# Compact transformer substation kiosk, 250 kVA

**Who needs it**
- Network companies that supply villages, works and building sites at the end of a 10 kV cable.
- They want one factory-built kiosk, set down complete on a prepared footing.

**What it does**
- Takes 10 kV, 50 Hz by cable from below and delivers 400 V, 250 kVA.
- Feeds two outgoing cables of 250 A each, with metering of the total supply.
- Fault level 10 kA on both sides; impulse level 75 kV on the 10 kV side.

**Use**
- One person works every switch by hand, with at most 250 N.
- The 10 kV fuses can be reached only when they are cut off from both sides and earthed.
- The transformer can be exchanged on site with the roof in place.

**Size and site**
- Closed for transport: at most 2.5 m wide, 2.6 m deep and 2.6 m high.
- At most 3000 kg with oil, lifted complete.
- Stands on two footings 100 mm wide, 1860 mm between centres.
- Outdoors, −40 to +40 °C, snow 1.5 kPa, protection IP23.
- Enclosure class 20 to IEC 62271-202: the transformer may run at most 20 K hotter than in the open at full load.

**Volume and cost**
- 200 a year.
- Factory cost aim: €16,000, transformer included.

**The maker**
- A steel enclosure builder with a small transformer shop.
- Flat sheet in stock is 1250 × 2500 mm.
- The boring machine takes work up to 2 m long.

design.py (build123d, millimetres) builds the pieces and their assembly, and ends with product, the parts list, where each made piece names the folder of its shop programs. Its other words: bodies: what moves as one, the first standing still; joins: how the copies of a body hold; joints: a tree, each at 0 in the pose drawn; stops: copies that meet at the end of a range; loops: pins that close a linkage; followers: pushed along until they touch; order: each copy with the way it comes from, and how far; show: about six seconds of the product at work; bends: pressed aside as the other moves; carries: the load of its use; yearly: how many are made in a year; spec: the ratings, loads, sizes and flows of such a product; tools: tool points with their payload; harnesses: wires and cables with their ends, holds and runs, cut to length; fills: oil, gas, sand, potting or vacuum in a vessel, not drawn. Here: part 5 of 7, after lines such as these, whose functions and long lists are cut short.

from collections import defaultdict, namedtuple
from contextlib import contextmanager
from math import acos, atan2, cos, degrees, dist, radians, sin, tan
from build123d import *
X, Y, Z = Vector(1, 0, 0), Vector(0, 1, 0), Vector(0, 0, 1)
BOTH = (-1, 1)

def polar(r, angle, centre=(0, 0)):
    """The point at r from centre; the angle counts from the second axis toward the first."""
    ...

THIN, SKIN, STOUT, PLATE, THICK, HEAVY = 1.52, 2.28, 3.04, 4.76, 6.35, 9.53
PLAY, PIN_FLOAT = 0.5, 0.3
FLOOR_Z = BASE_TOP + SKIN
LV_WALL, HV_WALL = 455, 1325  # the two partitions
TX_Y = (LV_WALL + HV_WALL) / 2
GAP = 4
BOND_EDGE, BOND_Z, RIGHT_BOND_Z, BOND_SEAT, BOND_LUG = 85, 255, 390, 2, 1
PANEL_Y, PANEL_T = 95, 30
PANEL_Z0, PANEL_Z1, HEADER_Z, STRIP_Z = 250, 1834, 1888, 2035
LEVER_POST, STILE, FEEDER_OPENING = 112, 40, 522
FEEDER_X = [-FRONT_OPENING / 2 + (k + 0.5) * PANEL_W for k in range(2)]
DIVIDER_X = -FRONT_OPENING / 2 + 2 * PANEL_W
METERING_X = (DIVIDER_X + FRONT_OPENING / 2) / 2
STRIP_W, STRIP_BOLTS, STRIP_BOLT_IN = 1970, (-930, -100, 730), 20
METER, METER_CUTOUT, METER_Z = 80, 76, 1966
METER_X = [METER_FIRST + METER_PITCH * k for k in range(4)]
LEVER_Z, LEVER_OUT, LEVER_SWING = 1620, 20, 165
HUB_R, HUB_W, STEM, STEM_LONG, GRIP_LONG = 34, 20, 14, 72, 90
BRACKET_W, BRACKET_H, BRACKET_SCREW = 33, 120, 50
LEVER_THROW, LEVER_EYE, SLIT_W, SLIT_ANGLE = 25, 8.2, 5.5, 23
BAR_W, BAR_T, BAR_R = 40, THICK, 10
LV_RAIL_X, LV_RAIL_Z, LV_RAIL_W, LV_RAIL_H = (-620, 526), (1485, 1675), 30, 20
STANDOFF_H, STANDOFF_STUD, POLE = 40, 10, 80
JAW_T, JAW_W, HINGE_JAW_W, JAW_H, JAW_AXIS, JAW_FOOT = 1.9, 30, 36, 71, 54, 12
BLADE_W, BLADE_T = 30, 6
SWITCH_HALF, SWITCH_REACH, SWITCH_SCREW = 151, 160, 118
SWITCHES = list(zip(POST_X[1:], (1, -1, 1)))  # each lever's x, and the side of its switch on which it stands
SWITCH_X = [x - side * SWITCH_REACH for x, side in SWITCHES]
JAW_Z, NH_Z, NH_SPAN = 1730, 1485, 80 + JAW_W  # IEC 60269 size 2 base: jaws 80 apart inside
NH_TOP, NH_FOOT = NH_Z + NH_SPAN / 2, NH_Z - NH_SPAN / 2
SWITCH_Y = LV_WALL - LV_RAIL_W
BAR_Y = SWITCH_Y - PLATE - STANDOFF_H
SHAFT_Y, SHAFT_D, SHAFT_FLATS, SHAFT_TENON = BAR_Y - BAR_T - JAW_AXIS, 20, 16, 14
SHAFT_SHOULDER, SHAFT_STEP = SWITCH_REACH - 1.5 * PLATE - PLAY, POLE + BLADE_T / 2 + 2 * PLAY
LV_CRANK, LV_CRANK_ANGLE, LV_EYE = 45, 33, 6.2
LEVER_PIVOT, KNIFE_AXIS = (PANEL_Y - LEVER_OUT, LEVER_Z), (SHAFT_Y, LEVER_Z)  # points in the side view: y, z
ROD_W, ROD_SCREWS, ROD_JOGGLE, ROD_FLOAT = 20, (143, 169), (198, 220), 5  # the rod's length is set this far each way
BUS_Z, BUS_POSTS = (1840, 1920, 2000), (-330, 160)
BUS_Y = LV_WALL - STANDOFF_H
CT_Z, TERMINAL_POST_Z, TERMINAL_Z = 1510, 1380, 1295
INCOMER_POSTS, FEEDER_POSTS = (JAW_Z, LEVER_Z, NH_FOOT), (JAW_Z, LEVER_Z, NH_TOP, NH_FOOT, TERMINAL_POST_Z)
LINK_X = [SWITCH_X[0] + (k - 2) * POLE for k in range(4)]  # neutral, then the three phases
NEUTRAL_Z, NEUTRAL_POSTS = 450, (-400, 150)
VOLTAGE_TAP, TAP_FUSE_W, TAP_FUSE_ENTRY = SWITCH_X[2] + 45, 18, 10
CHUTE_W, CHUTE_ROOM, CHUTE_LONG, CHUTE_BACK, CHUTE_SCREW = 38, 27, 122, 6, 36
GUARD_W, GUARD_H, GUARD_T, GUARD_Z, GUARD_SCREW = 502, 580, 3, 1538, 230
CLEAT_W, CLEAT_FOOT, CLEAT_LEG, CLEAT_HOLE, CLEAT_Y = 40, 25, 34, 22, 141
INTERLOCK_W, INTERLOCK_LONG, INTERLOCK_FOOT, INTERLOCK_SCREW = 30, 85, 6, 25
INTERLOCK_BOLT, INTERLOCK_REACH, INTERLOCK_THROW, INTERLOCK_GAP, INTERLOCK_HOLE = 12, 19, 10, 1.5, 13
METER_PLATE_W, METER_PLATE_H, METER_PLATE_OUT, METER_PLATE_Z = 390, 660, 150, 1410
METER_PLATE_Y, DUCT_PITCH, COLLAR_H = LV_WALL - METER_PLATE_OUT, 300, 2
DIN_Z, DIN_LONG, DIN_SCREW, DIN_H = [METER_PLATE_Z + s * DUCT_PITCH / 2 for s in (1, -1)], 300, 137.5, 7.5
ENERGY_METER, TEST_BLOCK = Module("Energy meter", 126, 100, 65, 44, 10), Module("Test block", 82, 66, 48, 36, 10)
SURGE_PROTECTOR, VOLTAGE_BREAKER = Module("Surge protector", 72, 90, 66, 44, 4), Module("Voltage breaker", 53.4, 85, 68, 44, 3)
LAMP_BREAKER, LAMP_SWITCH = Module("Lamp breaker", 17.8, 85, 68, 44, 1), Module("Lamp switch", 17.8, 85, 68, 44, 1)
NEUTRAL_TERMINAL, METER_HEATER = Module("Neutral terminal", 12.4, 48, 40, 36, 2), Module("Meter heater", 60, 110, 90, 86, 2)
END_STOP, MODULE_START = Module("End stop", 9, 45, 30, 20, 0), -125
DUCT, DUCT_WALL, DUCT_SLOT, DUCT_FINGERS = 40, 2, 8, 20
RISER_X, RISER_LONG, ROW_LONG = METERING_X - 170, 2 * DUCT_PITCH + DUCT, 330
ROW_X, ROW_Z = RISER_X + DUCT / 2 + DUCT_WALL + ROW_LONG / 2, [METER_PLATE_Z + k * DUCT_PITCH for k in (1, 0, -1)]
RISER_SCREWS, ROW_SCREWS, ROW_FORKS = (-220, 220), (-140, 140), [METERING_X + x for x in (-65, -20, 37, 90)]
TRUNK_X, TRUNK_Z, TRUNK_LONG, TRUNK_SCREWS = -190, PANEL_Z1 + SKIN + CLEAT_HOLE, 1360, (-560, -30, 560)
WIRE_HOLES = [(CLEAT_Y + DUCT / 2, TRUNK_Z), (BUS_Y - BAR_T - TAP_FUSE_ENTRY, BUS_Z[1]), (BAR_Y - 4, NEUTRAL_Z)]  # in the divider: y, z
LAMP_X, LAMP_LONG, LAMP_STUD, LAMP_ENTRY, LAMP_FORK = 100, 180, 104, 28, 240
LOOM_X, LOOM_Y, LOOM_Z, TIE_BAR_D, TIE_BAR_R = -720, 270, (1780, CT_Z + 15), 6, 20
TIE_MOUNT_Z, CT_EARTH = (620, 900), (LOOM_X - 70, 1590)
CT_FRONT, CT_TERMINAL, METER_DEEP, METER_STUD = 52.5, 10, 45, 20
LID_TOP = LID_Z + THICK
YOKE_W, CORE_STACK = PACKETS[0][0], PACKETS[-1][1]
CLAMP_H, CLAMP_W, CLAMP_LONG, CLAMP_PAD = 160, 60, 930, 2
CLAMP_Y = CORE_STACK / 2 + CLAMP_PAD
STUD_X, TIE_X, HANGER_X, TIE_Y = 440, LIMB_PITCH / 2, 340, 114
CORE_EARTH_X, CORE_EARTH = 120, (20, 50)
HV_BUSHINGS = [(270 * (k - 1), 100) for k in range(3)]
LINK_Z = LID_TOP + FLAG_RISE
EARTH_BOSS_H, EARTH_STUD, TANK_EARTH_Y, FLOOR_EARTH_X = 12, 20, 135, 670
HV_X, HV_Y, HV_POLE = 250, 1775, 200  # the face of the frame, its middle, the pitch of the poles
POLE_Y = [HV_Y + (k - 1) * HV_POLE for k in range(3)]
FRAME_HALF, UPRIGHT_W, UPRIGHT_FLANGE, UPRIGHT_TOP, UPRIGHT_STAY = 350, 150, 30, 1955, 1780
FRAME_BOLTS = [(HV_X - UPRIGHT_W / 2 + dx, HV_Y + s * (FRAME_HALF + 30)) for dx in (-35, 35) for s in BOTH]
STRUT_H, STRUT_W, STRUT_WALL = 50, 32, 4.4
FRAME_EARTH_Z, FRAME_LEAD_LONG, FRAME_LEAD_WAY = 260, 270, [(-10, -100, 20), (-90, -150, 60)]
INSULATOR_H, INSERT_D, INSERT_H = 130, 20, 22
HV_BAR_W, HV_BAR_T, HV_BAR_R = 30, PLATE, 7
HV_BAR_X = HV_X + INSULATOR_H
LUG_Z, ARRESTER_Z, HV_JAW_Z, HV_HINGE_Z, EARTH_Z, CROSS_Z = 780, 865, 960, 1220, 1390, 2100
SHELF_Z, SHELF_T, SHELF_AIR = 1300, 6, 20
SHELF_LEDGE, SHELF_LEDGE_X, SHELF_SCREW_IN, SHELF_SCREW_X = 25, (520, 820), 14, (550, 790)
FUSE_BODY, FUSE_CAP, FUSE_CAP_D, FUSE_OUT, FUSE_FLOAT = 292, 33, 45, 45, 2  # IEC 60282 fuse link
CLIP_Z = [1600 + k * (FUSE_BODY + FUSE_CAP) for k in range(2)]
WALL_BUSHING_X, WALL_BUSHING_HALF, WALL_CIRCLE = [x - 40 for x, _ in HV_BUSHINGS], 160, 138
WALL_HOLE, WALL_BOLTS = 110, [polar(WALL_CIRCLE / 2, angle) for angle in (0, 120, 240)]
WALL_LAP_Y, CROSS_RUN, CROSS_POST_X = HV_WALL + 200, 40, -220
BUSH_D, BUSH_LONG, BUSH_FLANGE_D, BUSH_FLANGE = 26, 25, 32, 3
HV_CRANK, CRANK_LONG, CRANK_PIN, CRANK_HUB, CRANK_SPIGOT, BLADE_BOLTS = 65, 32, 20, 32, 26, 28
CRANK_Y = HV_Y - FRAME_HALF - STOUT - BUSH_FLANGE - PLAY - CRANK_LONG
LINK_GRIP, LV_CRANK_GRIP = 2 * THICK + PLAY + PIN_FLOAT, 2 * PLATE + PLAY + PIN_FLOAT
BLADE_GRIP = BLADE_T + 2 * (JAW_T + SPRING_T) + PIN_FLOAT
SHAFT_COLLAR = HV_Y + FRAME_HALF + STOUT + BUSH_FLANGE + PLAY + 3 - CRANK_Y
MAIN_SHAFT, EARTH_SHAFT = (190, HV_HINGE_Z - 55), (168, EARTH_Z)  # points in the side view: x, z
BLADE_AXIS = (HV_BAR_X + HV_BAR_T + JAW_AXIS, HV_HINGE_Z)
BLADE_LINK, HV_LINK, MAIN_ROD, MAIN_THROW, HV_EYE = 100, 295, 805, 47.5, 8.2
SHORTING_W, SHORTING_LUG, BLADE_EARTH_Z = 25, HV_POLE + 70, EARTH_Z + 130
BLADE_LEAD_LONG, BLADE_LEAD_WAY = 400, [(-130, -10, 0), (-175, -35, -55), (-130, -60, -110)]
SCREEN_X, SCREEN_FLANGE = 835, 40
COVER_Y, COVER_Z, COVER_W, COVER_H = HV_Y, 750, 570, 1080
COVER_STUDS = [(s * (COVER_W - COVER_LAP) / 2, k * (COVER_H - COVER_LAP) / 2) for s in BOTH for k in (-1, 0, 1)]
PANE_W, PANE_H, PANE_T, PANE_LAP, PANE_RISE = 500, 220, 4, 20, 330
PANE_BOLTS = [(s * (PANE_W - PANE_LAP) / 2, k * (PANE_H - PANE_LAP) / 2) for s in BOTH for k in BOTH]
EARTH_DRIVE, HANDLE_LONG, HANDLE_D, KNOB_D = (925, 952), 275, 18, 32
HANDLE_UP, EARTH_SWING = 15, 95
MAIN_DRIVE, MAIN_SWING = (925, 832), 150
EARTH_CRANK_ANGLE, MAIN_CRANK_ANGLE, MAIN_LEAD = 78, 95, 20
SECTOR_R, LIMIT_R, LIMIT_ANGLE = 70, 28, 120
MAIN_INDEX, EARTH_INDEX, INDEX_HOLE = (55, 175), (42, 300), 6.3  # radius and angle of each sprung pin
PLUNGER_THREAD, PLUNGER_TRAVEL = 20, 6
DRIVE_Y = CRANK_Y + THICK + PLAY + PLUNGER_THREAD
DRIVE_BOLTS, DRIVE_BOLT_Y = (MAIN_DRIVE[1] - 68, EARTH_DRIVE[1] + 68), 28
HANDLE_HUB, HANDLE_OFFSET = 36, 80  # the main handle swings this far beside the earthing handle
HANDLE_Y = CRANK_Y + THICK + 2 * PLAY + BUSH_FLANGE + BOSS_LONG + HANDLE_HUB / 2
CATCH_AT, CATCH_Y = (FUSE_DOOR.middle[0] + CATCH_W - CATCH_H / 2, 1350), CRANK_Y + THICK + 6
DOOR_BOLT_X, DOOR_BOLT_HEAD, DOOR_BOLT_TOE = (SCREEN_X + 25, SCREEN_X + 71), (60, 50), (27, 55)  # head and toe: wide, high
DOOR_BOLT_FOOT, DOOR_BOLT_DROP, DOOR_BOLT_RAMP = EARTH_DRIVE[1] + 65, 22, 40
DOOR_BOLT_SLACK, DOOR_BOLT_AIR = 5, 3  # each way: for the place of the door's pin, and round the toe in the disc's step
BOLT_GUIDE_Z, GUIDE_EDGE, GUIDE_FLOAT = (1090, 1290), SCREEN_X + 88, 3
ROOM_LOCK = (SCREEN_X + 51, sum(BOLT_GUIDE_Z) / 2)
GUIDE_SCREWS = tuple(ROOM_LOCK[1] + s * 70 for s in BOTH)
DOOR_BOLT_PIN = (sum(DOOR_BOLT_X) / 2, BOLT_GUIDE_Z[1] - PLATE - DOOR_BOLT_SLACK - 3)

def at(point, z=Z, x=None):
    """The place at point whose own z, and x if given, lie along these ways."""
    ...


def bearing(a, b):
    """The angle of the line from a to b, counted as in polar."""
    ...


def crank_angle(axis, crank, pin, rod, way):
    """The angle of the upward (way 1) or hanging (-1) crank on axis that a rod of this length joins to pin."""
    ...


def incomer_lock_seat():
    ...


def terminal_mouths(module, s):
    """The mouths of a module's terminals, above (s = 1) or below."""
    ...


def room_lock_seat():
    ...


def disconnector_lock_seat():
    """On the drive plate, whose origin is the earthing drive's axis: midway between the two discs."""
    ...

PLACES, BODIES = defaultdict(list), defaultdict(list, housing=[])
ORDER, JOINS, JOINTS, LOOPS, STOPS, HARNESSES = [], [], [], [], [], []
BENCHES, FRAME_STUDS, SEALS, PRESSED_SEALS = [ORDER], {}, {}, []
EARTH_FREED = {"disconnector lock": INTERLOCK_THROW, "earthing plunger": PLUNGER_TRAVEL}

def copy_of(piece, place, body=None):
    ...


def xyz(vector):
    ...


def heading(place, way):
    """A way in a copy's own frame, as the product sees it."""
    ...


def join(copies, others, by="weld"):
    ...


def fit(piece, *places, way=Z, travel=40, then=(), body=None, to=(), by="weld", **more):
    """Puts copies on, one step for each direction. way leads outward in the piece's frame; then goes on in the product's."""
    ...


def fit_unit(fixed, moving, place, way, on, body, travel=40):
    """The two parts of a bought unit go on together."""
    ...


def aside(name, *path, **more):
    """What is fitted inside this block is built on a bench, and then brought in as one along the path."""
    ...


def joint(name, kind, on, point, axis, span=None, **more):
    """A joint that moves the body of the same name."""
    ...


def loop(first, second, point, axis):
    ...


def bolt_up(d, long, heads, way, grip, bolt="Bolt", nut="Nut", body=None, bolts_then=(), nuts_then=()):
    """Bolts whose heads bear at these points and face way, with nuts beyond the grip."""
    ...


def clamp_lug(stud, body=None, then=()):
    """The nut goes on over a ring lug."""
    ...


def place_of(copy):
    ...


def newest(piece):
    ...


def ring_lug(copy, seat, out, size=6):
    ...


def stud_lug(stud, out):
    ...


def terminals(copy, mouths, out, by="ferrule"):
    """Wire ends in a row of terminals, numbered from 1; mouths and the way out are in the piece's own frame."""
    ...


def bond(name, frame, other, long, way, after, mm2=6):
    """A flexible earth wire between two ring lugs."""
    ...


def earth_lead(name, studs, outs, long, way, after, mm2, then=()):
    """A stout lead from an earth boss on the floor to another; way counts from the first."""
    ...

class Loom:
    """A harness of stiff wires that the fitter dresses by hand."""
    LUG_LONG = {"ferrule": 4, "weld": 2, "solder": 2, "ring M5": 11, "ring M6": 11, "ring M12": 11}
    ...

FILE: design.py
def fit_post_insulator(place, seat, screw="Cap screw M8x20", then=()):
    """A porcelain post with its two cemented inserts, screwed on from behind a seat of this thickness."""
    with aside(f"post insulator {len(PLACES['Post insulator']) + 1}", heading(place, Z) * 40):
        post = fit("Post insulator", place)
        fit("Insulator insert", place, place * at((0, 0, INSULATOR_H), -Z), way=-Z, to=post, by="glue")  # cement
    fit(screw, place * at((0, 0, -seat), -Z), travel=22, then=then)


def fit_jaws(piece, places, base=JAW_T, open_side=Z):
    """Each screw is slid in from the jaw's open side, and driven with a key between the lips."""
    jaws = fit(piece, *places)
    fit("Washer screw M8x20", *[p * Pos(0, 0, base) for p in places], travel=18.2, then=[open_side * 28])
    return jaws


def fit_springs(piece, jaws, edge=1):
    """They are pushed on over the jaws' upper edge (1) or lower edge (-1)."""
    springs = fit(piece, *[place_of(jaw) * at((0, 0, 0), Z, X * edge) for jaw in jaws], way=Y, travel=22 if piece == "Jaw spring" else 35)
    for spring, jaw in zip(springs, jaws):
        join([spring], [jaw], "clamp")


def leaning(angle):
    return Vector(sin(radians(angle)), 0, cos(radians(angle)))


def spot(point, y):
    """A point of the HV cell's side view, at y."""
    return Vector(point[0], y, point[1])


def arm(point, y, angle):
    """The place of a crank or link that starts at point and leans by angle, thick toward +y."""
    return at(spot(point, y), Y, leaning(angle))


def fit_pin(piece, groove, grip, place, body, then=()):
    fit(piece, place, travel=grip + 6, then=then, body=body)
    fit(f"E-clip {groove}", place * at((0, 0, -grip), -Z), way=-X, travel=12, body=body)


def fit_link_pin(point, y, body, then=()):
    fit_pin("Link pin", 6, LINK_GRIP, at(spot(point, y), -Y, -Z), body, then)


def fit_bearings(places, plates):
    """All bosses are welded in before the bushes are pressed into them."""
    seats = [fit("Bearing boss", place, to=[plate]) for place, plate in zip(places, plates)]
    for place, seat in zip(places, seats):
        fit("Shaft bush", place * at((0, 0, 0), -Z), to=seat, by="press")  # sold oversize, and drawn as it sits


def fit_crank(place, way, body):
    with aside(f"crank {len(PLACES['HV crank']) + 1}", heading(place, way) * 40):
        hub = fit("Crank hub", place, body=body)
        fit("HV crank", place, way=-Z, body=body, to=hub)


def fit_hv_shaft(piece, centre, angle, drive_angle, crank_y, body):
    cranks = [arm(centre, y + crank_y, angle) for y in POLE_Y]
    for crank in cranks:
        fit_crank(crank, -X, body)
    place = arm(centre, CRANK_Y, angle)
    shaft = fit(piece, place, way=-Z, travel=800, body=body)
    cranks.append(arm(centre, CRANK_Y, drive_angle))
    fit_crank(cranks[-1], -Z, body)
    free_side = Y if angle > 90 else -Y
    # Grooved pins and spring pins are sold oversize, and are drawn as they sit in their holes
    *inner, outer = [c * at((0, 0, CRANK_PIN), free_side) for c in cranks]
    fit("Cross pin", *inner, then=[X * -200], body=body, to=shaft, by="press")
    fit("Cross pin", outer, place * at((0, 0, SHAFT_COLLAR), free_side), body=body, to=shaft, by="press")

def fit_earth_blades(boss):
    """The blades and their shorting bar are bolted to the cranks as one, and a flexible lead joins the bar to a boss on the frame."""
    body, bar = "earthing shaft", Pos(EARTH_SHAFT[0] + HV_CRANK - BLADE_BOLTS / 2, HV_Y, EARTH_Z + BLADE_W / 2)
    with aside("earth blades", Z * 60):
        blades = fit("Earth blade", *[at(spot(EARTH_SHAFT, y), X) for y in POLE_Y], way=Y, body=body)
        fit("Shorting bar", bar, body=body, to=blades, by="solder")  # silver braze, by torch
    heads = [(EARTH_SHAFT[0] + r, y + BLADE_T / 2 + THICK, EARTH_Z) for y in POLE_Y for r in (HV_CRANK - BLADE_BOLTS, HV_CRANK)]
    bolt_up(8, 25, heads, Y, THICK + BLADE_T, nut="Flange nut", body=body, bolts_then=[Z * -40, X * -150])
    eye, seat = bar * Pos(0, SHORTING_LUG, PLATE), place_of(boss) * Pos(0, 0, EARTH_BOSS_H)
    fit("Bolt M10x20", eye * at((0, 0, -PLATE), -Z), travel=22, then=[Z * -25, X * -150], body=body)
    bond("Earth blade lead", ring_lug(boss, seat, -X, 12), ring_lug(newest("Bolt M10x20"), eye, -X, 10), BLADE_LEAD_LONG,
         [seat.position + step for step in BLADE_LEAD_WAY], newest("Bolt M10x20"), 70)
    fit("Flange nut M12", seat * Pos(0, 0, BOND_LUG), travel=22, then=[Z * 40, X * -150])
    fit("Washer nut M10", eye * Pos(0, 0, BOND_LUG), travel=20, body=body)


def build_hv_frame():
    middle, face = HV_X - UPRIGHT_W / 2, HV_BAR_X + HV_BAR_T
    uprights = fit("Front upright", Pos(middle, HV_Y - FRAME_HALF, FLOOR_Z))
    rails = fit("HV rail", *[Location((HV_X, HV_Y, z), (0, 0, 90)) for z in (ARRESTER_Z, HV_HINGE_Z, HV_JAW_Z, *CLIP_Z)], way=-Y, to=uprights)
    uprights += fit("Rear upright", Pos(middle, HV_Y + FRAME_HALF, FLOOR_Z), way=Y, to=rails)
    fit("Drive stay", Pos(spot(EARTH_DRIVE, DRIVE_Y)), way=X, to=uprights[:1])
    fit("Rear shield", Pos(spot(EARTH_DRIVE, 2 * HV_Y - DRIVE_Y)), way=X, to=uprights[1:])
    boss = fit("Earth boss", at((middle, HV_Y + FRAME_HALF, BLADE_EARTH_Z), -Y, Z), to=uprights[1:])[0]
    fit("Earth boss", at((middle, HV_Y - FRAME_HALF, FRAME_EARTH_Z), Y, Z), to=uprights[:1])
    fit_bearings([at(spot(centre, HV_Y + s * (FRAME_HALF + STOUT)), Y * -s) for centre in (MAIN_SHAFT, EARTH_SHAFT) for s in BOTH], uprights * 2)

    drive_angle = crank_angle(MAIN_SHAFT, HV_CRANK, polar(MAIN_THROW, MAIN_CRANK_ANGLE, MAIN_DRIVE), MAIN_ROD, -1)
    crank_pin = polar(HV_CRANK, drive_angle - MAIN_LEAD, MAIN_SHAFT)
    blade_angle = crank_angle(BLADE_AXIS, BLADE_LINK, crank_pin, HV_LINK, -1)
    blade_pin = polar(BLADE_LINK, blade_angle, BLADE_AXIS)
    for y in POLE_Y:
        for z in (HV_HINGE_Z, HV_JAW_Z, *CLIP_Z):
            fit_post_insulator(at((HV_X, y, z), X), STRUT_WALL)
    fit("Surge arrester", *[at((HV_X, y, ARRESTER_Z), X) for y in POLE_Y])
    fit("Cap screw M8x20", *[at((HV_X - STRUT_WALL, y, ARRESTER_Z), -X) for y in POLE_Y], travel=22)
    fit("Fuse shelf", Pos(0, HV_Y, SHELF_Z), way=X, travel=750)
    fit("Flange bolt M6x12", *[Pos(x, HV_Y + s * (HV_Y - DRIVE_Y - SHELF_SCREW_IN), SHELF_Z + SHELF_T) for x in SHELF_SCREW_X for s in BOTH])
    fit("Fuse feed bar", *[at((HV_BAR_X, y, HV_HINGE_Z), X) for y in POLE_Y], way=Y, travel=120, then=[X * 100])
    for piece, z in (("Cable bar", LUG_Z), ("Fuse top bar", CLIP_Z[1])):
        fit(piece, *[at((HV_BAR_X, y, z), X) for y in POLE_Y])
    fit("Washer screw M8x20", *[at((face, y, ARRESTER_Z), X) for y in POLE_Y], travel=22)
    fit_springs("Hinge spring", fit_jaws("Hinge jaw", [at((face, y, HV_HINGE_Z), X, -Y) for y in POLE_Y]), -1)
    fit_springs("Jaw spring", fit_jaws("Contact jaw", [at((face, y, HV_JAW_Z), X) for y in POLE_Y]), -1)
    fit_springs("Jaw spring", fit_jaws("Contact jaw", [at((HV_BAR_X, y, EARTH_Z), -X) for y in POLE_Y]))
    fit("Flange nut M8", *[at((face, y, EARTH_Z), X) for y in POLE_Y], travel=16)
    for s, z in zip(BOTH, CLIP_Z):
        fit_jaws("Fuse clip", [at((face, y, z), X, Y * s) for y in POLE_Y], THIN, Z * -s)

    fit_hv_shaft("Main shaft", MAIN_SHAFT, drive_angle - MAIN_LEAD, drive_angle, -BLADE_T / 2, "main shaft")
    joint("main shaft", "hinge", "housing", spot(MAIN_SHAFT, HV_Y), Y)
    fit_hv_shaft("Earth shaft", EARTH_SHAFT, 90, EARTH_CRANK_ANGLE, BLADE_T / 2, "earthing shaft")
    joint("earthing shaft", "hinge", "housing", spot(EARTH_SHAFT, HV_Y), Y)
    fit_earth_blades(boss)
    for n, y in enumerate(POLE_Y, 1):
        knife, push = f"HV blade {n}", f"blade link {n}"
        fit("HV blade", at(spot(BLADE_AXIS, y), leaning(blade_angle), Y), travel=60, body=knife)
        pivot = fit("Blade pin", at(spot(BLADE_AXIS, y - BLADE_GRIP / 2), -Y, -Z), travel=BLADE_GRIP + 6, body=knife)
        fit("Circlip 20", at(spot(BLADE_AXIS, y + BLADE_GRIP / 2), Y), travel=12, body=knife, to=pivot, by="snap")
        fit("Blade link", arm(crank_pin, y - BLADE_T / 2 + THICK + PLAY, bearing(crank_pin, blade_pin)), body=push)
        fit_link_pin(crank_pin, y - BLADE_T / 2, "main shaft")
        fit_link_pin(blade_pin, y - BLADE_T / 2, knife)
        joint(knife, "hinge", "housing", spot(BLADE_AXIS, y), Y)
        joint(push, "hinge", "main shaft", spot(crank_pin, y), Y)
        loop(push, knife, spot(blade_pin, y), Y)
    return polar(HV_CRANK, drive_angle, MAIN_SHAFT)


def fit_interlock(name, seat, thrown, then, screws_then=(Z * 24, Y * 100), **more):
    """A lock whose bolt is drawn back holds the key."""
    unit = [copy_of("Interlock case", seat), copy_of("Interlock bolt", seat * Pos(0, 0, -INTERLOCK_THROW * thrown), name)]
    key = [] if thrown else [copy_of("Interlock key", seat)]
    out = heading(seat, Z) * (INTERLOCK_REACH + INTERLOCK_THROW * thrown + 2)
    BENCHES[-1].append({"put": unit + key, "path": [xyz(p) for p in (out, *then)]})
    fit("Flange bolt M6x12", *[seat * Pos(0, s * INTERLOCK_SCREW, INTERLOCK_FOOT) for s in BOTH], travel=14, then=screws_then)
    joint(name, "slide", "housing", seat.position, heading(seat, Z if thrown else -Z), (0, INTERLOCK_THROW), holds_by=unit, **more)


def fit_hv_drives(main_crank_pin):
    drives = [("earthing", "Earth", EARTH_DRIVE, EARTH_SWING, EARTH_INDEX), ("main", "Main", MAIN_DRIVE, MAIN_SWING, MAIN_INDEX)]
    with aside("hand drives", X * 20, Y * 100, X * 300):
        plate = fit("Drive plate", Pos(spot(EARTH_DRIVE, DRIVE_Y)))
        fit("Index plate", Pos(spot(EARTH_DRIVE, DRIVE_Y - THICK)), way=-Y, to=plate)
        fit_bearings([at(spot(centre, CRANK_Y + THICK + PLAY + BUSH_FLANGE), Y) for centre in (EARTH_DRIVE, MAIN_DRIVE)], plate * 2)
        for name, kind, centre, swing, index in drives:
            body, angle = f"{name} handle", HANDLE_UP + swing
            limit = fit("Spring pin 8x26", at(spot(polar(LIMIT_R, LIMIT_ANGLE, centre), DRIVE_Y), -Y), to=plate, by="press")
            with aside(f"{name} sector", Y * -90):
                disc = fit(f"{kind} sector", Pos(spot(centre, CRANK_Y)), body=body)
                spindle = fit("Drive spindle", arm(centre, CRANK_Y, angle), body=body, to=disc)
            if name == "earthing":
                fit_interlock("disconnector lock", Pos(spot(EARTH_DRIVE, DRIVE_Y)) * disconnector_lock_seat(), True, [X * 120])
            with aside(body, Y * 60):
                hub = fit("Long handle hub" if name == "main" else "Handle hub", arm(centre, HANDLE_Y, angle), body=body)
                bar = at(spot(centre, HANDLE_Y + HANDLE_OFFSET * (name == "main")), leaning(angle), Y)
                fit("Handle bar", bar, body=body, to=hub)
                fit("Ball knob", bar * Pos(0, 0, HANDLE_LONG), body=body)  # with thread locker
            fit("Cross pin", arm(centre, HANDLE_Y, angle) * at((0, 0, 0), -Y), body=body, to=spindle, by="press")
            seat = at(spot(polar(*index, centre), DRIVE_Y), Y)
            plunger = fit_plunger(f"{name} plunger", seat, "housing")
            first = dict(EARTH_FREED)
            if name == "main":
                first |= {"earthing handle": -EARTH_SWING, "main plunger": PLUNGER_TRAVEL}
            joint(body, "hinge", "housing", spot(centre, DRIVE_Y), Y, (-swing, 0), after=first, holds_by=[plunger, disc[0]])
            STOPS.extend({"joint": body, "at": end, "between": disc + limit} for end in (-swing, 0))
    heads = [(SCREEN_X + SKIN + THICK, DRIVE_Y + DRIVE_BOLT_Y, z) for z in DRIVE_BOLTS]
    bolt_up(8, 25, heads, X, THICK + SKIN + STOUT, nut="Flange nut", bolts_then=[Y * 130, X * 300])

    y = CRANK_Y - PLAY - THICK
    for name, kind, near, far in (("earthing", "Earth", *(polar(HV_CRANK, EARTH_CRANK_ANGLE, c) for c in (EARTH_DRIVE, EARTH_SHAFT))),
                                  ("main", "Main", polar(MAIN_THROW, MAIN_CRANK_ANGLE, MAIN_DRIVE), main_crank_pin)):
        fit(f"{kind} rod", arm(near, y, bearing(near, far)), way=-X, travel=920, body=f"{name} rod")
        fit_link_pin(near, y - PIN_FLOAT, f"{name} handle", [Z * 300, Y * 100, X * 300])
        fit_link_pin(far, y - PIN_FLOAT, f"{name} shaft", [X * -120])
        joint(f"{name} rod", "hinge", f"{name} handle", spot(near, y), Y)
        loop(f"{name} rod", f"{name} shaft", spot(far, y), Y)


def fit_door_bolt():
    """Its head stops it on the guide, and a pin under the guide's flange keeps it from being lifted out."""
    name = "door bolt"
    with aside("door interlock", X * 5, Z * 30, X * 15, Y * 130, X * 300):
        guide = fit("Bolt guide", Pos(room_lock_seat().position))
        bolt = fit("Door bolt", Pos(spot(CATCH_AT, CRANK_Y)), travel=BOLT_GUIDE_Z[1] - DOOR_BOLT_FOOT + 5, body=name)
        pin = fit("Spring pin 6x20", at(spot(DOOR_BOLT_PIN, CRANK_Y + THICK / 2 - 10), Y), way=-Z, body=name, to=bolt, by="press")
        fit_interlock("fuse room lock", room_lock_seat(), True, [X * 120])
    fit("Flange bolt M6x16", *[at((SCREEN_X + SKIN + PLATE, DRIVE_Y + DRIVE_BOLT_Y, z), X) for z in GUIDE_SCREWS], travel=300)
    joint(name, "slide", "housing", (sum(DOOR_BOLT_X) / 2, CRANK_Y + THICK / 2, ROOM_LOCK[1]), Z, (-DOOR_BOLT_DROP, DOOR_BOLT_SLACK))
    STOPS.extend({"joint": name, "at": end, "between": stop + guide} for end, stop in ((-DOOR_BOLT_DROP, bolt), (DOOR_BOLT_SLACK, pin)))


def fit_plunger(name, seat, on):
    unit = fit_unit("Plunger body", "Plunger pin", seat, Z, on, name)  # with thread locker
    joint(name, "slide", on, seat.position, heading(seat, Z), (0, PLUNGER_TRAVEL), holds_by=unit)
    return unit[1]


def fit_hv_cell():
    with aside("HV frame", Y * 40, Z * 10, X * -200, Y * -27, Z * 2050):
        crank_pin = build_hv_frame()
    for s in BOTH:
        fit("Bolt M10x20", *[Pos(x, y, FLOOR_Z + STOUT) for x, y in FRAME_BOLTS if s * (y - HV_Y) > 0], travel=22, then=[Y * 12 * s, X * -200])
    fit("Bolt M12x25", at((HV_X - UPRIGHT_W / 2, HV_Y - FRAME_HALF, UPRIGHT_STAY), Y), travel=27)
    earth_lead("HV frame earth lead", ["Earth boss-1", newest("Earth boss")], (-Y, X), FRAME_LEAD_LONG, FRAME_LEAD_WAY,
               newest("Bolt M12x25"), 70, [Vector(0, 100, 100), X * 900])
    fit_hv_drives(crank_pin)
    fit_door_bolt()

    lap_y = TX_Y + HV_BUSHINGS[0][1]
    for n, x in enumerate(WALL_BUSHING_X, 1):
        place = at((x, HV_WALL - THIN, CROSS_Z), -Y)
        with aside(f"wall bushing {n}", Y * -300):
            porcelain = fit("Wall bushing", place)
            bar = fit("Wall bar", at((x + HV_BAR_T / 2, lap_y, CROSS_Z), -X, Z), way=-Y, travel=400)
            discs = fit("Bushing disc", *[place * at((0, 0, s * (WALL_BUSHING_HALF - PLATE)), Z * s) for s in BOTH], travel=200, to=bar)
            join(discs, porcelain, "glue")  # cement
            fit("Wall flange", place, travel=400, to=porcelain, by="glue")  # cement
        fit("Flange bolt M8x16", *[place * at((*p, -THIN), -Z) for p in WALL_BOLTS], travel=18)
    run = POLE_Y[2] + CROSS_RUN
    fit_post_insulator(at((CROSS_POST_X, run + HV_BAR_T / 2 + INSULATOR_H, CROSS_Z), -Y), STOUT, "Bolt M8x20", [Z * -100])
    for phase, y in zip("CBA", POLE_Y):
        fit(f"Cross bar {phase}", Pos(HV_BAR_X, y, CROSS_Z), travel=300)
    fit("Washer screw M8x20", at((CROSS_POST_X, run - HV_BAR_T / 2, CROSS_Z), -Y), travel=22)
    laps = [(HV_BAR_X + HV_BAR_T, y, CROSS_Z) for y in POLE_Y] + [(x + 1.5 * HV_BAR_T, WALL_LAP_Y, CROSS_Z) for x in WALL_BUSHING_X]
    bolt_up(10, 25, laps, X, 2 * HV_BAR_T, "Washer bolt", "Washer nut")
    for n, y in enumerate(POLE_Y):
        fit("HV fuse", Pos(HV_BAR_X + HV_BAR_T + FUSE_OUT, y, sum(CLIP_Z) / 2), way=X, travel=700,
            to=[f"Fuse clip-{n + k}" for k in (1, 4)], by="snap")

    cover = at((SCREEN_X + SKIN + BOND_SEAT, COVER_Y, COVER_Z), X)
    with aside("cable cover", X * 15, Y * 60, X * 400):
        fit("Cable cover", cover)
        pane = cover * Pos(0, PANE_RISE, SKIN)
        fit("Window pane", pane)
        bolt_up(6, 16, [(pane * Pos(*p, PANE_T)).position for p in PANE_BOLTS], X, SKIN + PANE_T, "Flange bolt", "Flange nut")
    fit("Flange nut M6", *[cover * Pos(x, y, SKIN) for x, y in COVER_STUDS])


def fit_lv_switch(n, lever_x, hand):
    """Switch 1 is the incomer, fed from below through the current transformers; 2 and 3 are fused feeders."""
    middle, knives = SWITCH_X[n - 1], f"knives {n}"
    poles = [middle + k * POLE for k in (-1, 0, 1)]

    def row(y, *heights):
        return [at((x, y, z), -Y) for z in heights for x in poles]

    pin = Vector(lever_x, *polar(LV_CRANK, LV_CRANK_ANGLE, KNIFE_AXIS))
    with aside(f"switch {n}", Y * -100, Z * 850):
        fit("Switch base" if n > 1 else "Incomer base", at((middle, SWITCH_Y, LEVER_Z), -Y))
        fit("Stud insulator", *row(SWITCH_Y - PLATE, *(FEEDER_POSTS if n > 1 else INCOMER_POSTS)))
        for phase, place in zip("ABC", row(BAR_Y, JAW_Z)):
            fit(f"Dropper {phase}", place)
        if n == 1:
            for phase, x in zip("ABC", poles):
                with aside(f"incomer bar {phase}", Y * -150):
                    bar = fit("Incomer bar", at((x, BAR_Y, LINK_Z), -Y))
                    fit("Current transformer", at((x, BAR_Y - BAR_T / 2, CT_Z), Z, -X), travel=150, to=bar, by="clamp")
            fit("Washer screw M8x20", *row(BAR_Y - BAR_T, NH_FOOT))
        else:
            fit("Fuse strap", *row(BAR_Y, NH_TOP))
            fit("Feeder terminal", *row(BAR_Y, TERMINAL_Z))
            fit("Washer screw M8x20", *row(BAR_Y - BAR_T, TERMINAL_POST_Z))
            clips = fit_jaws("NH clip", row(BAR_Y - BAR_T, NH_TOP, NH_FOOT))
        fit_springs("Hinge spring", fit_jaws("Hinge jaw", row(BAR_Y - BAR_T, LEVER_Z)), -1)
        jaws = fit_jaws("Contact jaw", row(BAR_Y - BAR_T, JAW_Z))
        fit_springs("Jaw spring", jaws)
        blades = fit("LV blade", *[Pos(x, SHAFT_Y, LEVER_Z) for x in poles], way=-Y, body=knives)
        fit("LV shaft", at((middle, SHAFT_Y, LEVER_Z), Z, X * hand), way=-X, travel=320, body=knives)
        crank = Vector(middle + hand * (SHAFT_SHOULDER + PLATE / 2), SHAFT_Y, LEVER_Z)
        fit("LV crank", at(crank, X, Vector(0, *polar(1, LV_CRANK_ANGLE))), way=Z * hand, body=knives)
        fit("Washer bolt M6x16", at(crank, X * hand) * Pos(0, 0, PLATE / 2), body=knives)  # with thread locker
        fit("Arc chute", *row(BAR_Y - BAR_T, JAW_Z), way=Y, travel=60)
        bolt_up(6, 20, [(x, BAR_Y - BAR_T - CHUTE_BACK, JAW_Z + CHUTE_SCREW) for x in poles], -Y, BAR_T + CHUTE_BACK, nuts_then=[X * 35])
    fit("Cap screw M8x16", *[at((middle + s * SWITCH_SCREW, SWITCH_Y - PLATE, z), -Y) for s in BOTH for z in LV_RAIL_Z], travel=200)
    bolt_up(12, 35, [(x, BUS_Y - 2 * BAR_T, z) for x, z in zip(poles, BUS_Z)], -Y, 2 * BAR_T, "Washer bolt", "Washer nut", nuts_then=[X * 45])
    if n > 1:
        for k, place in enumerate(row(BAR_Y - BAR_T - JAW_H + 25, NH_Z)):
            fit("NH fuse", place, travel=100, then=[X * (FEEDER_X[1] - poles[k]), Y * -250], to=clips[k::3], by="clamp")

    lever, rod = f"lever {n}", f"lever rod {n}"
    pivot = Vector(lever_x, *LEVER_PIVOT)
    eye = pivot + Y * LEVER_THROW
    along = (pin - eye).normalized()
    with aside(f"lever drive {n}", along * -300):
        hub = fit("Lever", Pos(pivot), body=lever)
        fit("Lever rod", at(eye - X * PLATE / 2, X, along), way=X, body=rod)
        fit("Spring pin 6x20", at(eye - X * HUB_W / 2, X), body=lever, to=hub, by="press")
        bracket = fit("Lever bracket", at((lever_x, PANEL_Y, LEVER_Z), -Y), way=-Z, travel=20, then=[along * 300])
        fit("Spring pin 8x32", at(pivot - X * 16, X), to=bracket, by="press")
        fit("Lever grip", Pos(pivot + Z * STEM_LONG), body=lever)  # with thread locker
    fit("Cap screw M6x12", *[at((lever_x, PANEL_Y + SKIN, LEVER_Z + s * BRACKET_SCREW), Y) for s in BOTH])
    end = at(eye, X * hand, along)
    fit("Rod end", end, travel=10, then=[Y * -20, Z * 650], body=rod)
    fit("Flange bolt M6x12", *[end * Pos(x, 0, 1.5 * PLATE) for x in ROD_SCREWS], travel=14, then=[Z * 650], body=rod)
    fit_pin("LV crank pin", 5, LV_CRANK_GRIP, at((middle + hand * SHAFT_SHOULDER, pin.Y, pin.Z), X * -hand, -Z), knives, [Y * -100, Z * 650])
    joint(lever, "hinge", "housing", pivot, X, (0, LEVER_SWING), holds_by=[jaws[1], blades[1]])
    STOPS.extend({"joint": lever, "at": end, "between": hub + bracket} for end in (0, LEVER_SWING))
    joint(rod, "hinge", lever, eye, X)
    joint(knives, "hinge", "housing", (middle, SHAFT_Y, LEVER_Z), X)
    loop(rod, knives, pin, X)


def fit_din_rail(name, z, modules):
    """A row of modules between two end stops."""
    rail = at((METERING_X, METER_PLATE_Y, z), -Y)
    x = MODULE_START
    with aside(name, Y * -350):
        base = fit("DIN rail", rail)
        for module in (END_STOP, *modules, END_STOP):
            fit(module.piece, rail * Pos(x + module.wide / 2, 0, DIN_H), way=X, travel=DIN_LONG, to=base if module is END_STOP else (), by="clamp")
            x += module.wide
    fit("Cap screw M5x8", *[rail * Pos(s * DIN_SCREW, 0, 1) for s in BOTH])


def fit_lv_board():
    posts = [at((x + (k - 1) * POLE, LV_WALL, z), -Y) for k, z in enumerate(BUS_Z) for x in BUS_POSTS]
    fit("Bar insulator", *posts)
    fit("Bolt M8x12", *[p * at((0, 0, -THIN), -Z) for p in posts])
    bus = fit("Bus bar", *[at(((k - 1) * POLE, BUS_Y, z), -Y, -Z) for k, z in enumerate(BUS_Z)])
    fit("Washer screw M8x20", *[p * Pos(0, 0, STANDOFF_H + BAR_T) for p in posts])
    for k, z in enumerate(BUS_Z):
        fit("Tap fuse", at((VOLTAGE_TAP + (k - 1) * POLE, BUS_Y - BAR_T, z), -Y), way=X, travel=30, then=[Y * -100], to=[bus[k]], by="clamp")
    on_end = {"at": [LINK_X[0], BAR_Y, NEUTRAL_Z], "axis": xyz(-Y), "angle": 90}
    fit("Neutral bar", at((0, BAR_Y + BAR_T, NEUTRAL_Z), -Y, -Z), travel=LV_WALL, turn=on_end)
    fit("Washer bolt M12x30", *[at((x, BAR_Y, NEUTRAL_Z), -Y) for x in NEUTRAL_POSTS])
    fit("Neutral dropper", at((LINK_X[0], BAR_Y, NEUTRAL_Z), -Y))
    bolt_up(12, 35, [(LINK_X[0], BAR_Y - BAR_T, NEUTRAL_Z)], -Y, 2 * BAR_T, "Washer bolt", "Washer nut")
    for n, (lever_x, hand) in enumerate(SWITCHES, 1):
        fit_lv_switch(n, lever_x, hand)
    fit_interlock("incomer lock", incomer_lock_seat(), False, [Y * 25, X * -100, Y * -300], [Z * -60], after={"lever 1": LEVER_SWING})

    fit_din_rail("meter rail", DIN_Z[0], [ENERGY_METER, TEST_BLOCK])
    fit_din_rail("breaker rail", DIN_Z[1], [SURGE_PROTECTOR, VOLTAGE_BREAKER, LAMP_BREAKER, LAMP_SWITCH, NEUTRAL_TERMINAL, METER_HEATER])
    with aside("instrument strip", Z * 350):
        strip = fit("Instrument strip", Pos(0, PANEL_Y, (HEADER_Z + STRIP_Z) / 2))
        lamp = at((LAMP_X, PANEL_Y + SKIN, METER_Z), Y)
        fit("Bond stud", *[lamp * Pos(s * LAMP_STUD, 0, 0) for s in BOTH], to=strip)
        fit("Lamp", lamp * Pos(0, 0, BOND_SEAT))
        fit("Nut M6", *[lamp * Pos(s * LAMP_STUD, 0, BOND_SEAT + 4) for s in BOTH])
        for piece, x in zip(["Ammeter"] * 3 + ["Voltmeter"], METER_X):
            fit(piece, at((x, PANEL_Y, METER_Z), -Y), travel=70, to=strip, by="snap")
    heads = [(x, PANEL_Y + STRIP_BOLT_IN, HEADER_Z + SKIN) for x in STRIP_BOLTS]
    bolt_up(6, 12, heads, Z, 2 * SKIN, "Flange bolt", "Flange nut", bolts_then=[Y * 40], nuts_then=[Y * 40])


# Supplies and loads
#   10 kV 14.4 A    cable ends with arresters > disconnector > 31.5 A fuses > wall bushings > transformer, all on bars
#     in the tank: bushing > 4 mm2 > inner end of the HV winding; taps at its outer end > 4 mm2 > tap contact > star
#   400 V 361 A     transformer > links > current transformers > incomer > bus > two knife switches with 250 A fuses > cable ends
#   400 V 1 A       32 A fuses clamped on the bus > 6 mm2, and a tap on the neutral bar > 10 mm2 > surge protector > 6 mm2 > two C6 breakers
#     voltage breaker > 1.5 mm2 > test block > energy meter, and from phases A and B > voltmeter
#   230 V 0.5 A     phase C > lamp breaker > lamp switch > 1.5 mm2 > lamp of 8 W > neutral terminal
#     lamp breaker > 1.5 mm2 > meter heater of 100 W with its thermostat > neutral terminal
#   5 A             S1 of each current transformer > 2.5 mm2 > test block > energy meter > test block > ammeter > common return > S2, earthed
#   earth           arresters on bare seats, and the earth blades' shorting bar by 70 mm2 > HV frame > 70 mm2 > welded housing > two earth strips
#     to the housing also: neutral bar by its two pillars, tank by 25 mm2, every door by 6 mm2, covers by serrated nuts

PHASES = {"A": "brown", "B": "black", "C": "grey"}


def wire_metering_cabinet(loom):
    """Each row of terminals is wired into the duct next to it, and the three row ducts join the riser."""
    y, forks = METER_PLATE_Y - DUCT / 2, defaultdict(list)
    for name, module, row, fork in (("meter", ENERGY_METER, 0, 0), ("block", TEST_BLOCK, 0, 2), ("arrester", SURGE_PROTECTOR, 1, 0),
                                    ("breaker", VOLTAGE_BREAKER, 1, 1), ("lighting", LAMP_BREAKER, 1, 2), ("switch", LAMP_SWITCH, 1, 2),
                                    ("N terminal", NEUTRAL_TERMINAL, 1, 2), ("heater", METER_HEATER, 1, 3)):
        for s, end in ((-1, f"{name} foot"), (1, f"{name} top"))[:1 if module in (ENERGY_METER, METER_HEATER) else 2]:
            loom.ends[end] = terminals(f"{module.piece}-1", terminal_mouths(module, s), Y * s)
            forks[row + (s < 0), fork].append(end)
    riser = [loom.hold(f"riser {row}", (RISER_X, y, z), Z) for row, z in enumerate(ROW_Z)]
    loom.run(*riser, duct="Riser duct-1")
    for (row, k), ends in sorted(forks.items()):
        fork = loom.hold(f"row {row} fork {k}", (ROW_FORKS[k], y, ROW_Z[row]), X)
        loom.run(riser[row], fork, duct=f"Row duct-{row + 1}")
        for end in ends:
            loom.run(fork, end, cover="grey sleeve")
        riser[row] = fork


def wire_supply(loom):
    """From the fuses on the bus and the tap on the neutral bar, through the divider, into the riser."""
    y, wall_x, (_, (bus_y, bus_z), (neutral_y, _)) = METER_PLATE_Y - DUCT / 2, DIVIDER_X + THIN + 8.5, WIRE_HOLES
    taps = loom.hold("taps", (DIVIDER_X - 30, bus_y, bus_z), X)
    for k, (phase, z) in enumerate(zip(PHASES, BUS_Z)):
        loom.ends[f"bus {phase}"] = terminals(f"Tap fuse-{k + 1}", [(TAP_FUSE_W / 2, 0, TAP_FUSE_ENTRY)], X)
        loom.run(f"bus {phase}", *[(DIVIDER_X - 55, bus_y, h) for h in (z, bus_z) if z != bus_z], taps, cover="sleeve")
    top = loom.hold("riser top", (RISER_X, y, TRUNK_Z), Z)
    loom.run(taps, (RISER_X, bus_y, bus_z), (RISER_X, y, bus_z), top, "riser 0", cover="sleeve")
    loom.ends["neutral"] = ring_lug("Neutral bar-1", at((VOLTAGE_TAP, BAR_Y, NEUTRAL_Z), -Y), X)
    ties = [loom.hold(f"tie {n}", (wall_x, neutral_y, z), Z, tie=f"Tie mount-{n}") for n, z in enumerate(TIE_MOUNT_Z, 1)]
    under = ROW_Z[2] - 70
    loom.run("neutral", (wall_x + 20, neutral_y, NEUTRAL_Z), (wall_x + 20, neutral_y, NEUTRAL_Z + 50), ties[0], ties[1],
             (wall_x, neutral_y, under - 60), (RISER_X, y, under), "riser 2", cover="sleeve")


def wire_instruments(loom):
    """Along the trunk duct to lamp and meters, and down the tie bar to the current transformers."""
    y = CLEAT_Y + DUCT / 2
    meters = dict(zip([f"ammeter {phase}" for phase in PHASES] + ["voltmeter"], ["Ammeter-1", "Ammeter-2", "Ammeter-3", "Voltmeter-1"]))
    forks = [(TRUNK_X + TRUNK_LONG / 2 - DUCT, "mouth"), (LAMP_FORK, "lamp"), (LOOM_X, "loom"), *zip(METER_X, meters)]
    trunk = [loom.hold(f"at {name}", (x, y, TRUNK_Z), X) for x, name in sorted(forks, reverse=True)]
    loom.ends["lamp"] = terminals("Lamp-1", [(LAMP_LONG / 2, s * 4, LAMP_ENTRY) for s in BOTH], X)
    loom.run("at lamp", (LAMP_FORK, y, METER_Z - 30), (LAMP_FORK, PANEL_Y + SKIN + LAMP_ENTRY, METER_Z), "lamp", cover="sleeve")
    for name, meter in meters.items():
        for s, end in zip(BOTH, (f"{name} out", f"{name} in")):
            loom.ends[end] = ring_lug(meter, place_of(meter) * at((s * METER_STUD, 0, -METER_DEEP), -Z), -Z, 5)
            loom.run(f"at {name}", end)
    loom.run("riser top", (RISER_X, y, TRUNK_Z), trunk[0], cover="sleeve")
    loom.run(*trunk, duct="Trunk duct-1")

    (high, low), back = LOOM_Z, LV_WALL - 11
    ties = [loom.hold(f"loom {name}", point, along, tie="Tie bar-1")
            for name, point, along in (("top", (LOOM_X, 260, high), Y), ("back", (LOOM_X, 400, high), Y),
                                       ("foot", (LOOM_X, 400, low), Y), ("end", (LOOM_X + 130, LOOM_Y, low), X))]
    earth_fork = loom.hold("at earth", (LOOM_X, back, CT_EARTH[1]), Z)
    loom.run("at loom", (LOOM_X, y, high), ties[0])
    loom.run(ties[0], ties[1], (LOOM_X, back, high), earth_fork, (LOOM_X, back, low), ties[2], (LOOM_X, LOOM_Y, low), ties[3])
    loom.ends["earth"] = stud_lug(FRAME_STUDS["metering"], X)
    loom.run(earth_fork, "earth")
    last = ties[3]
    for n, (phase, x) in enumerate(zip(PHASES, LINK_X[1:]), 1):
        loom.ends[f"CT {phase}"] = terminals(f"Current transformer-{n}", [(s * CT_TERMINAL, CT_FRONT, 15) for s in BOTH], Y)
        fork = loom.hold(f"at CT {phase}", (x - 25, LOOM_Y, low), X)
        loom.run(last, fork, cover="spiral")
        loom.run(fork, (x, LOOM_Y, low), f"CT {phase}")
        last = fork


def connect_metering(loom):
    """Test block and energy meter have the same ten ways: current in, voltage and current out for each phase, then neutral."""
    for n, (phase, colour) in enumerate(PHASES.items(), 1):
        thin, stout, way = f"1.5 mm2 {colour}", f"2.5 mm2 {colour}", 3 * n - 1
        loom.wire(f"L{n}", f"6 mm2 {colour}", 1, f"bus {phase}.1", f"arrester top.{n}")
        loom.wire(f"L{n}", f"6 mm2 {colour}", 1, f"arrester foot.{n}", f"breaker foot.{n}")
        loom.wire(f"U{n}", thin, 0.1, f"breaker top.{n}", f"block top.{way}")
        loom.wire(f"U{n}", thin, 0.1, f"block foot.{way}", f"meter foot.{way}")
        loom.wire(f"I{n} in", stout, 5, f"CT {phase}.1", f"block top.{way - 1}")
        loom.wire(f"I{n} in", stout, 5, f"block foot.{way - 1}", f"meter foot.{way - 1}")
        loom.wire(f"I{n} out", stout, 5, f"meter foot.{way + 1}", f"block foot.{way + 1}")
        loom.wire(f"I{n} out", stout, 5, f"block top.{way + 1}", f"ammeter {phase} in.1")
    loom.wire("I return", "2.5 mm2 white", 5, *[f"ammeter {phase} out.1" for phase in "CBA"], *[f"CT {phase}.2" for phase in "ABC"])
    loom.wire("I return>PE", "2.5 mm2 green-yellow", 0, "CT C.2", "earth.1")
    loom.wire("U1", "1.5 mm2 brown", 0.1, "breaker top.1", "voltmeter in.1")
    loom.wire("U2", "1.5 mm2 black", 0.1, "breaker top.2", "voltmeter out.1")
    loom.wire("N", "10 mm2 blue", 1, "neutral.1", "arrester foot.4")
    loom.wire("N", "2.5 mm2 blue", 1, "arrester top.4", "N terminal top.1")
    loom.wire("N", "1.5 mm2 blue", 0.1, "N terminal top.2", "block top.10")
    loom.wire("N", "1.5 mm2 blue", 0.1, "N terminal foot.1", "lamp.2")
    loom.wire("N", "1.5 mm2 blue", 0.45, "N terminal foot.2", "heater foot.2")
    loom.wire("N", "1.5 mm2 blue", 0.1, "block foot.10", "meter foot.10")
    loom.wire("L3", "6 mm2 grey", 1, "breaker foot.3", "lighting foot.1")
    loom.wire("Light and heat", "1.5 mm2 brown", 0.5, "lighting top.1", "switch top.1", "heater foot.1")
    loom.wire("Lamp", "1.5 mm2 brown", 0.1, "switch foot.1", "lamp.1")

def fit_wiring():
    ducts = [("Trunk", at((TRUNK_X, CLEAT_Y, TRUNK_Z), Y), TRUNK_SCREWS), ("Riser", at((RISER_X, METER_PLATE_Y, METER_PLATE_Z), -Y, Z), RISER_SCREWS),
             *[("Row", at((ROW_X, METER_PLATE_Y, z), -Y), ROW_SCREWS) for z in ROW_Z]]
    troughs, way_in = [], defaultdict(dict, Row={"travel": 90, "then": [X * -15, Y * -200]})
    for kind, place, screws in ducts:
        troughs += fit(f"{kind} duct", place, **way_in[kind])
        fit("Cap screw M5x8", *[place * Pos(x, 0, DUCT_WALL) for x in screws], travel=60)
    fit("Wire grommet", *[at((DIVIDER_X + THIN / 2, y, z), X) for y, z in WIRE_HOLES], travel=10, to=["Divider-1"], by="snap")
    fit("Tie mount", *[at((DIVIDER_X + THIN, WIRE_HOLES[2][0], z), X, Z) for z in TIE_MOUNT_Z], to=["Divider-1"], by="glue")
    fit("Washer bolt M6x16", at((VOLTAGE_TAP, BAR_Y + BAR_T, NEUTRAL_Z), Y), travel=17, then=[Z * -BAR_W, Y * -150])
    loom = Loom("Metering, light and heat", newest("Washer bolt M6x16"))
    for section in (wire_metering_cabinet, wire_supply, wire_instruments, connect_metering):
        section(loom)
    clamp_lug(FRAME_STUDS["metering"])
    fit("Nut M6", at((VOLTAGE_TAP, BAR_Y - BOND_LUG, NEUTRAL_Z), -Y), travel=12)
    for (kind, place, _), under in zip(ducts, troughs):
        fit(f"{kind} lid", place, to=[under], by="snap", **way_in[kind])
    for piece, x in zip(("Incomer guard", "Switch guard"), FEEDER_X):
        guard = at((x, CLEAT_Y - PLATE, GUARD_Z), -Y)
        fit(piece, guard, travel=30, then=[X * -GAP, Y * -120])
        fit("Cap screw M5x8", *[guard * Pos(s * (FEEDER_OPENING / 2 - CLEAT_HOLE), k * GUARD_SCREW, GUARD_T) for s in BOTH for k in BOTH])


def on_lid(point, rise=0.0, way=Z):
    return at((point[0], TX_Y + point[1], LID_TOP + rise), way)


def clamp_yoke(yoke, z, yoke_z, upper=False):
    """Two channels press a yoke between varnished pressboard pads, drawn together by a bolt beyond each end.
    The upper front one slides in endwise behind the LV leads."""
    for s in BOTH:
        pad = fit("Clamp pad", at((0, TX_Y + s * CORE_STACK / 2, yoke_z), Y * s), to=yoke, by="glue")
        if upper and s > 0:
            fit("Core earth strip", place_of(pad[0]) * Pos(CORE_EARTH_X, 0, 0), to=pad, by="glue")
        way_in = {"way": X, "travel": CLAMP_LONG} if upper and s < 0 else {"way": Y}
        fit("Core clamp", at((0, TX_Y + s * CLAMP_Y, z), Z * BOTH[upper], X * s * BOTH[upper]), to=pad, by="glue", **way_in)
    bolt_up(12, 180, [(s * STUD_X, TX_Y + CLAMP_Y + PLATE, z) for s in BOTH], Y, 2 * (CLAMP_Y + PLATE), nut="Flange nut")
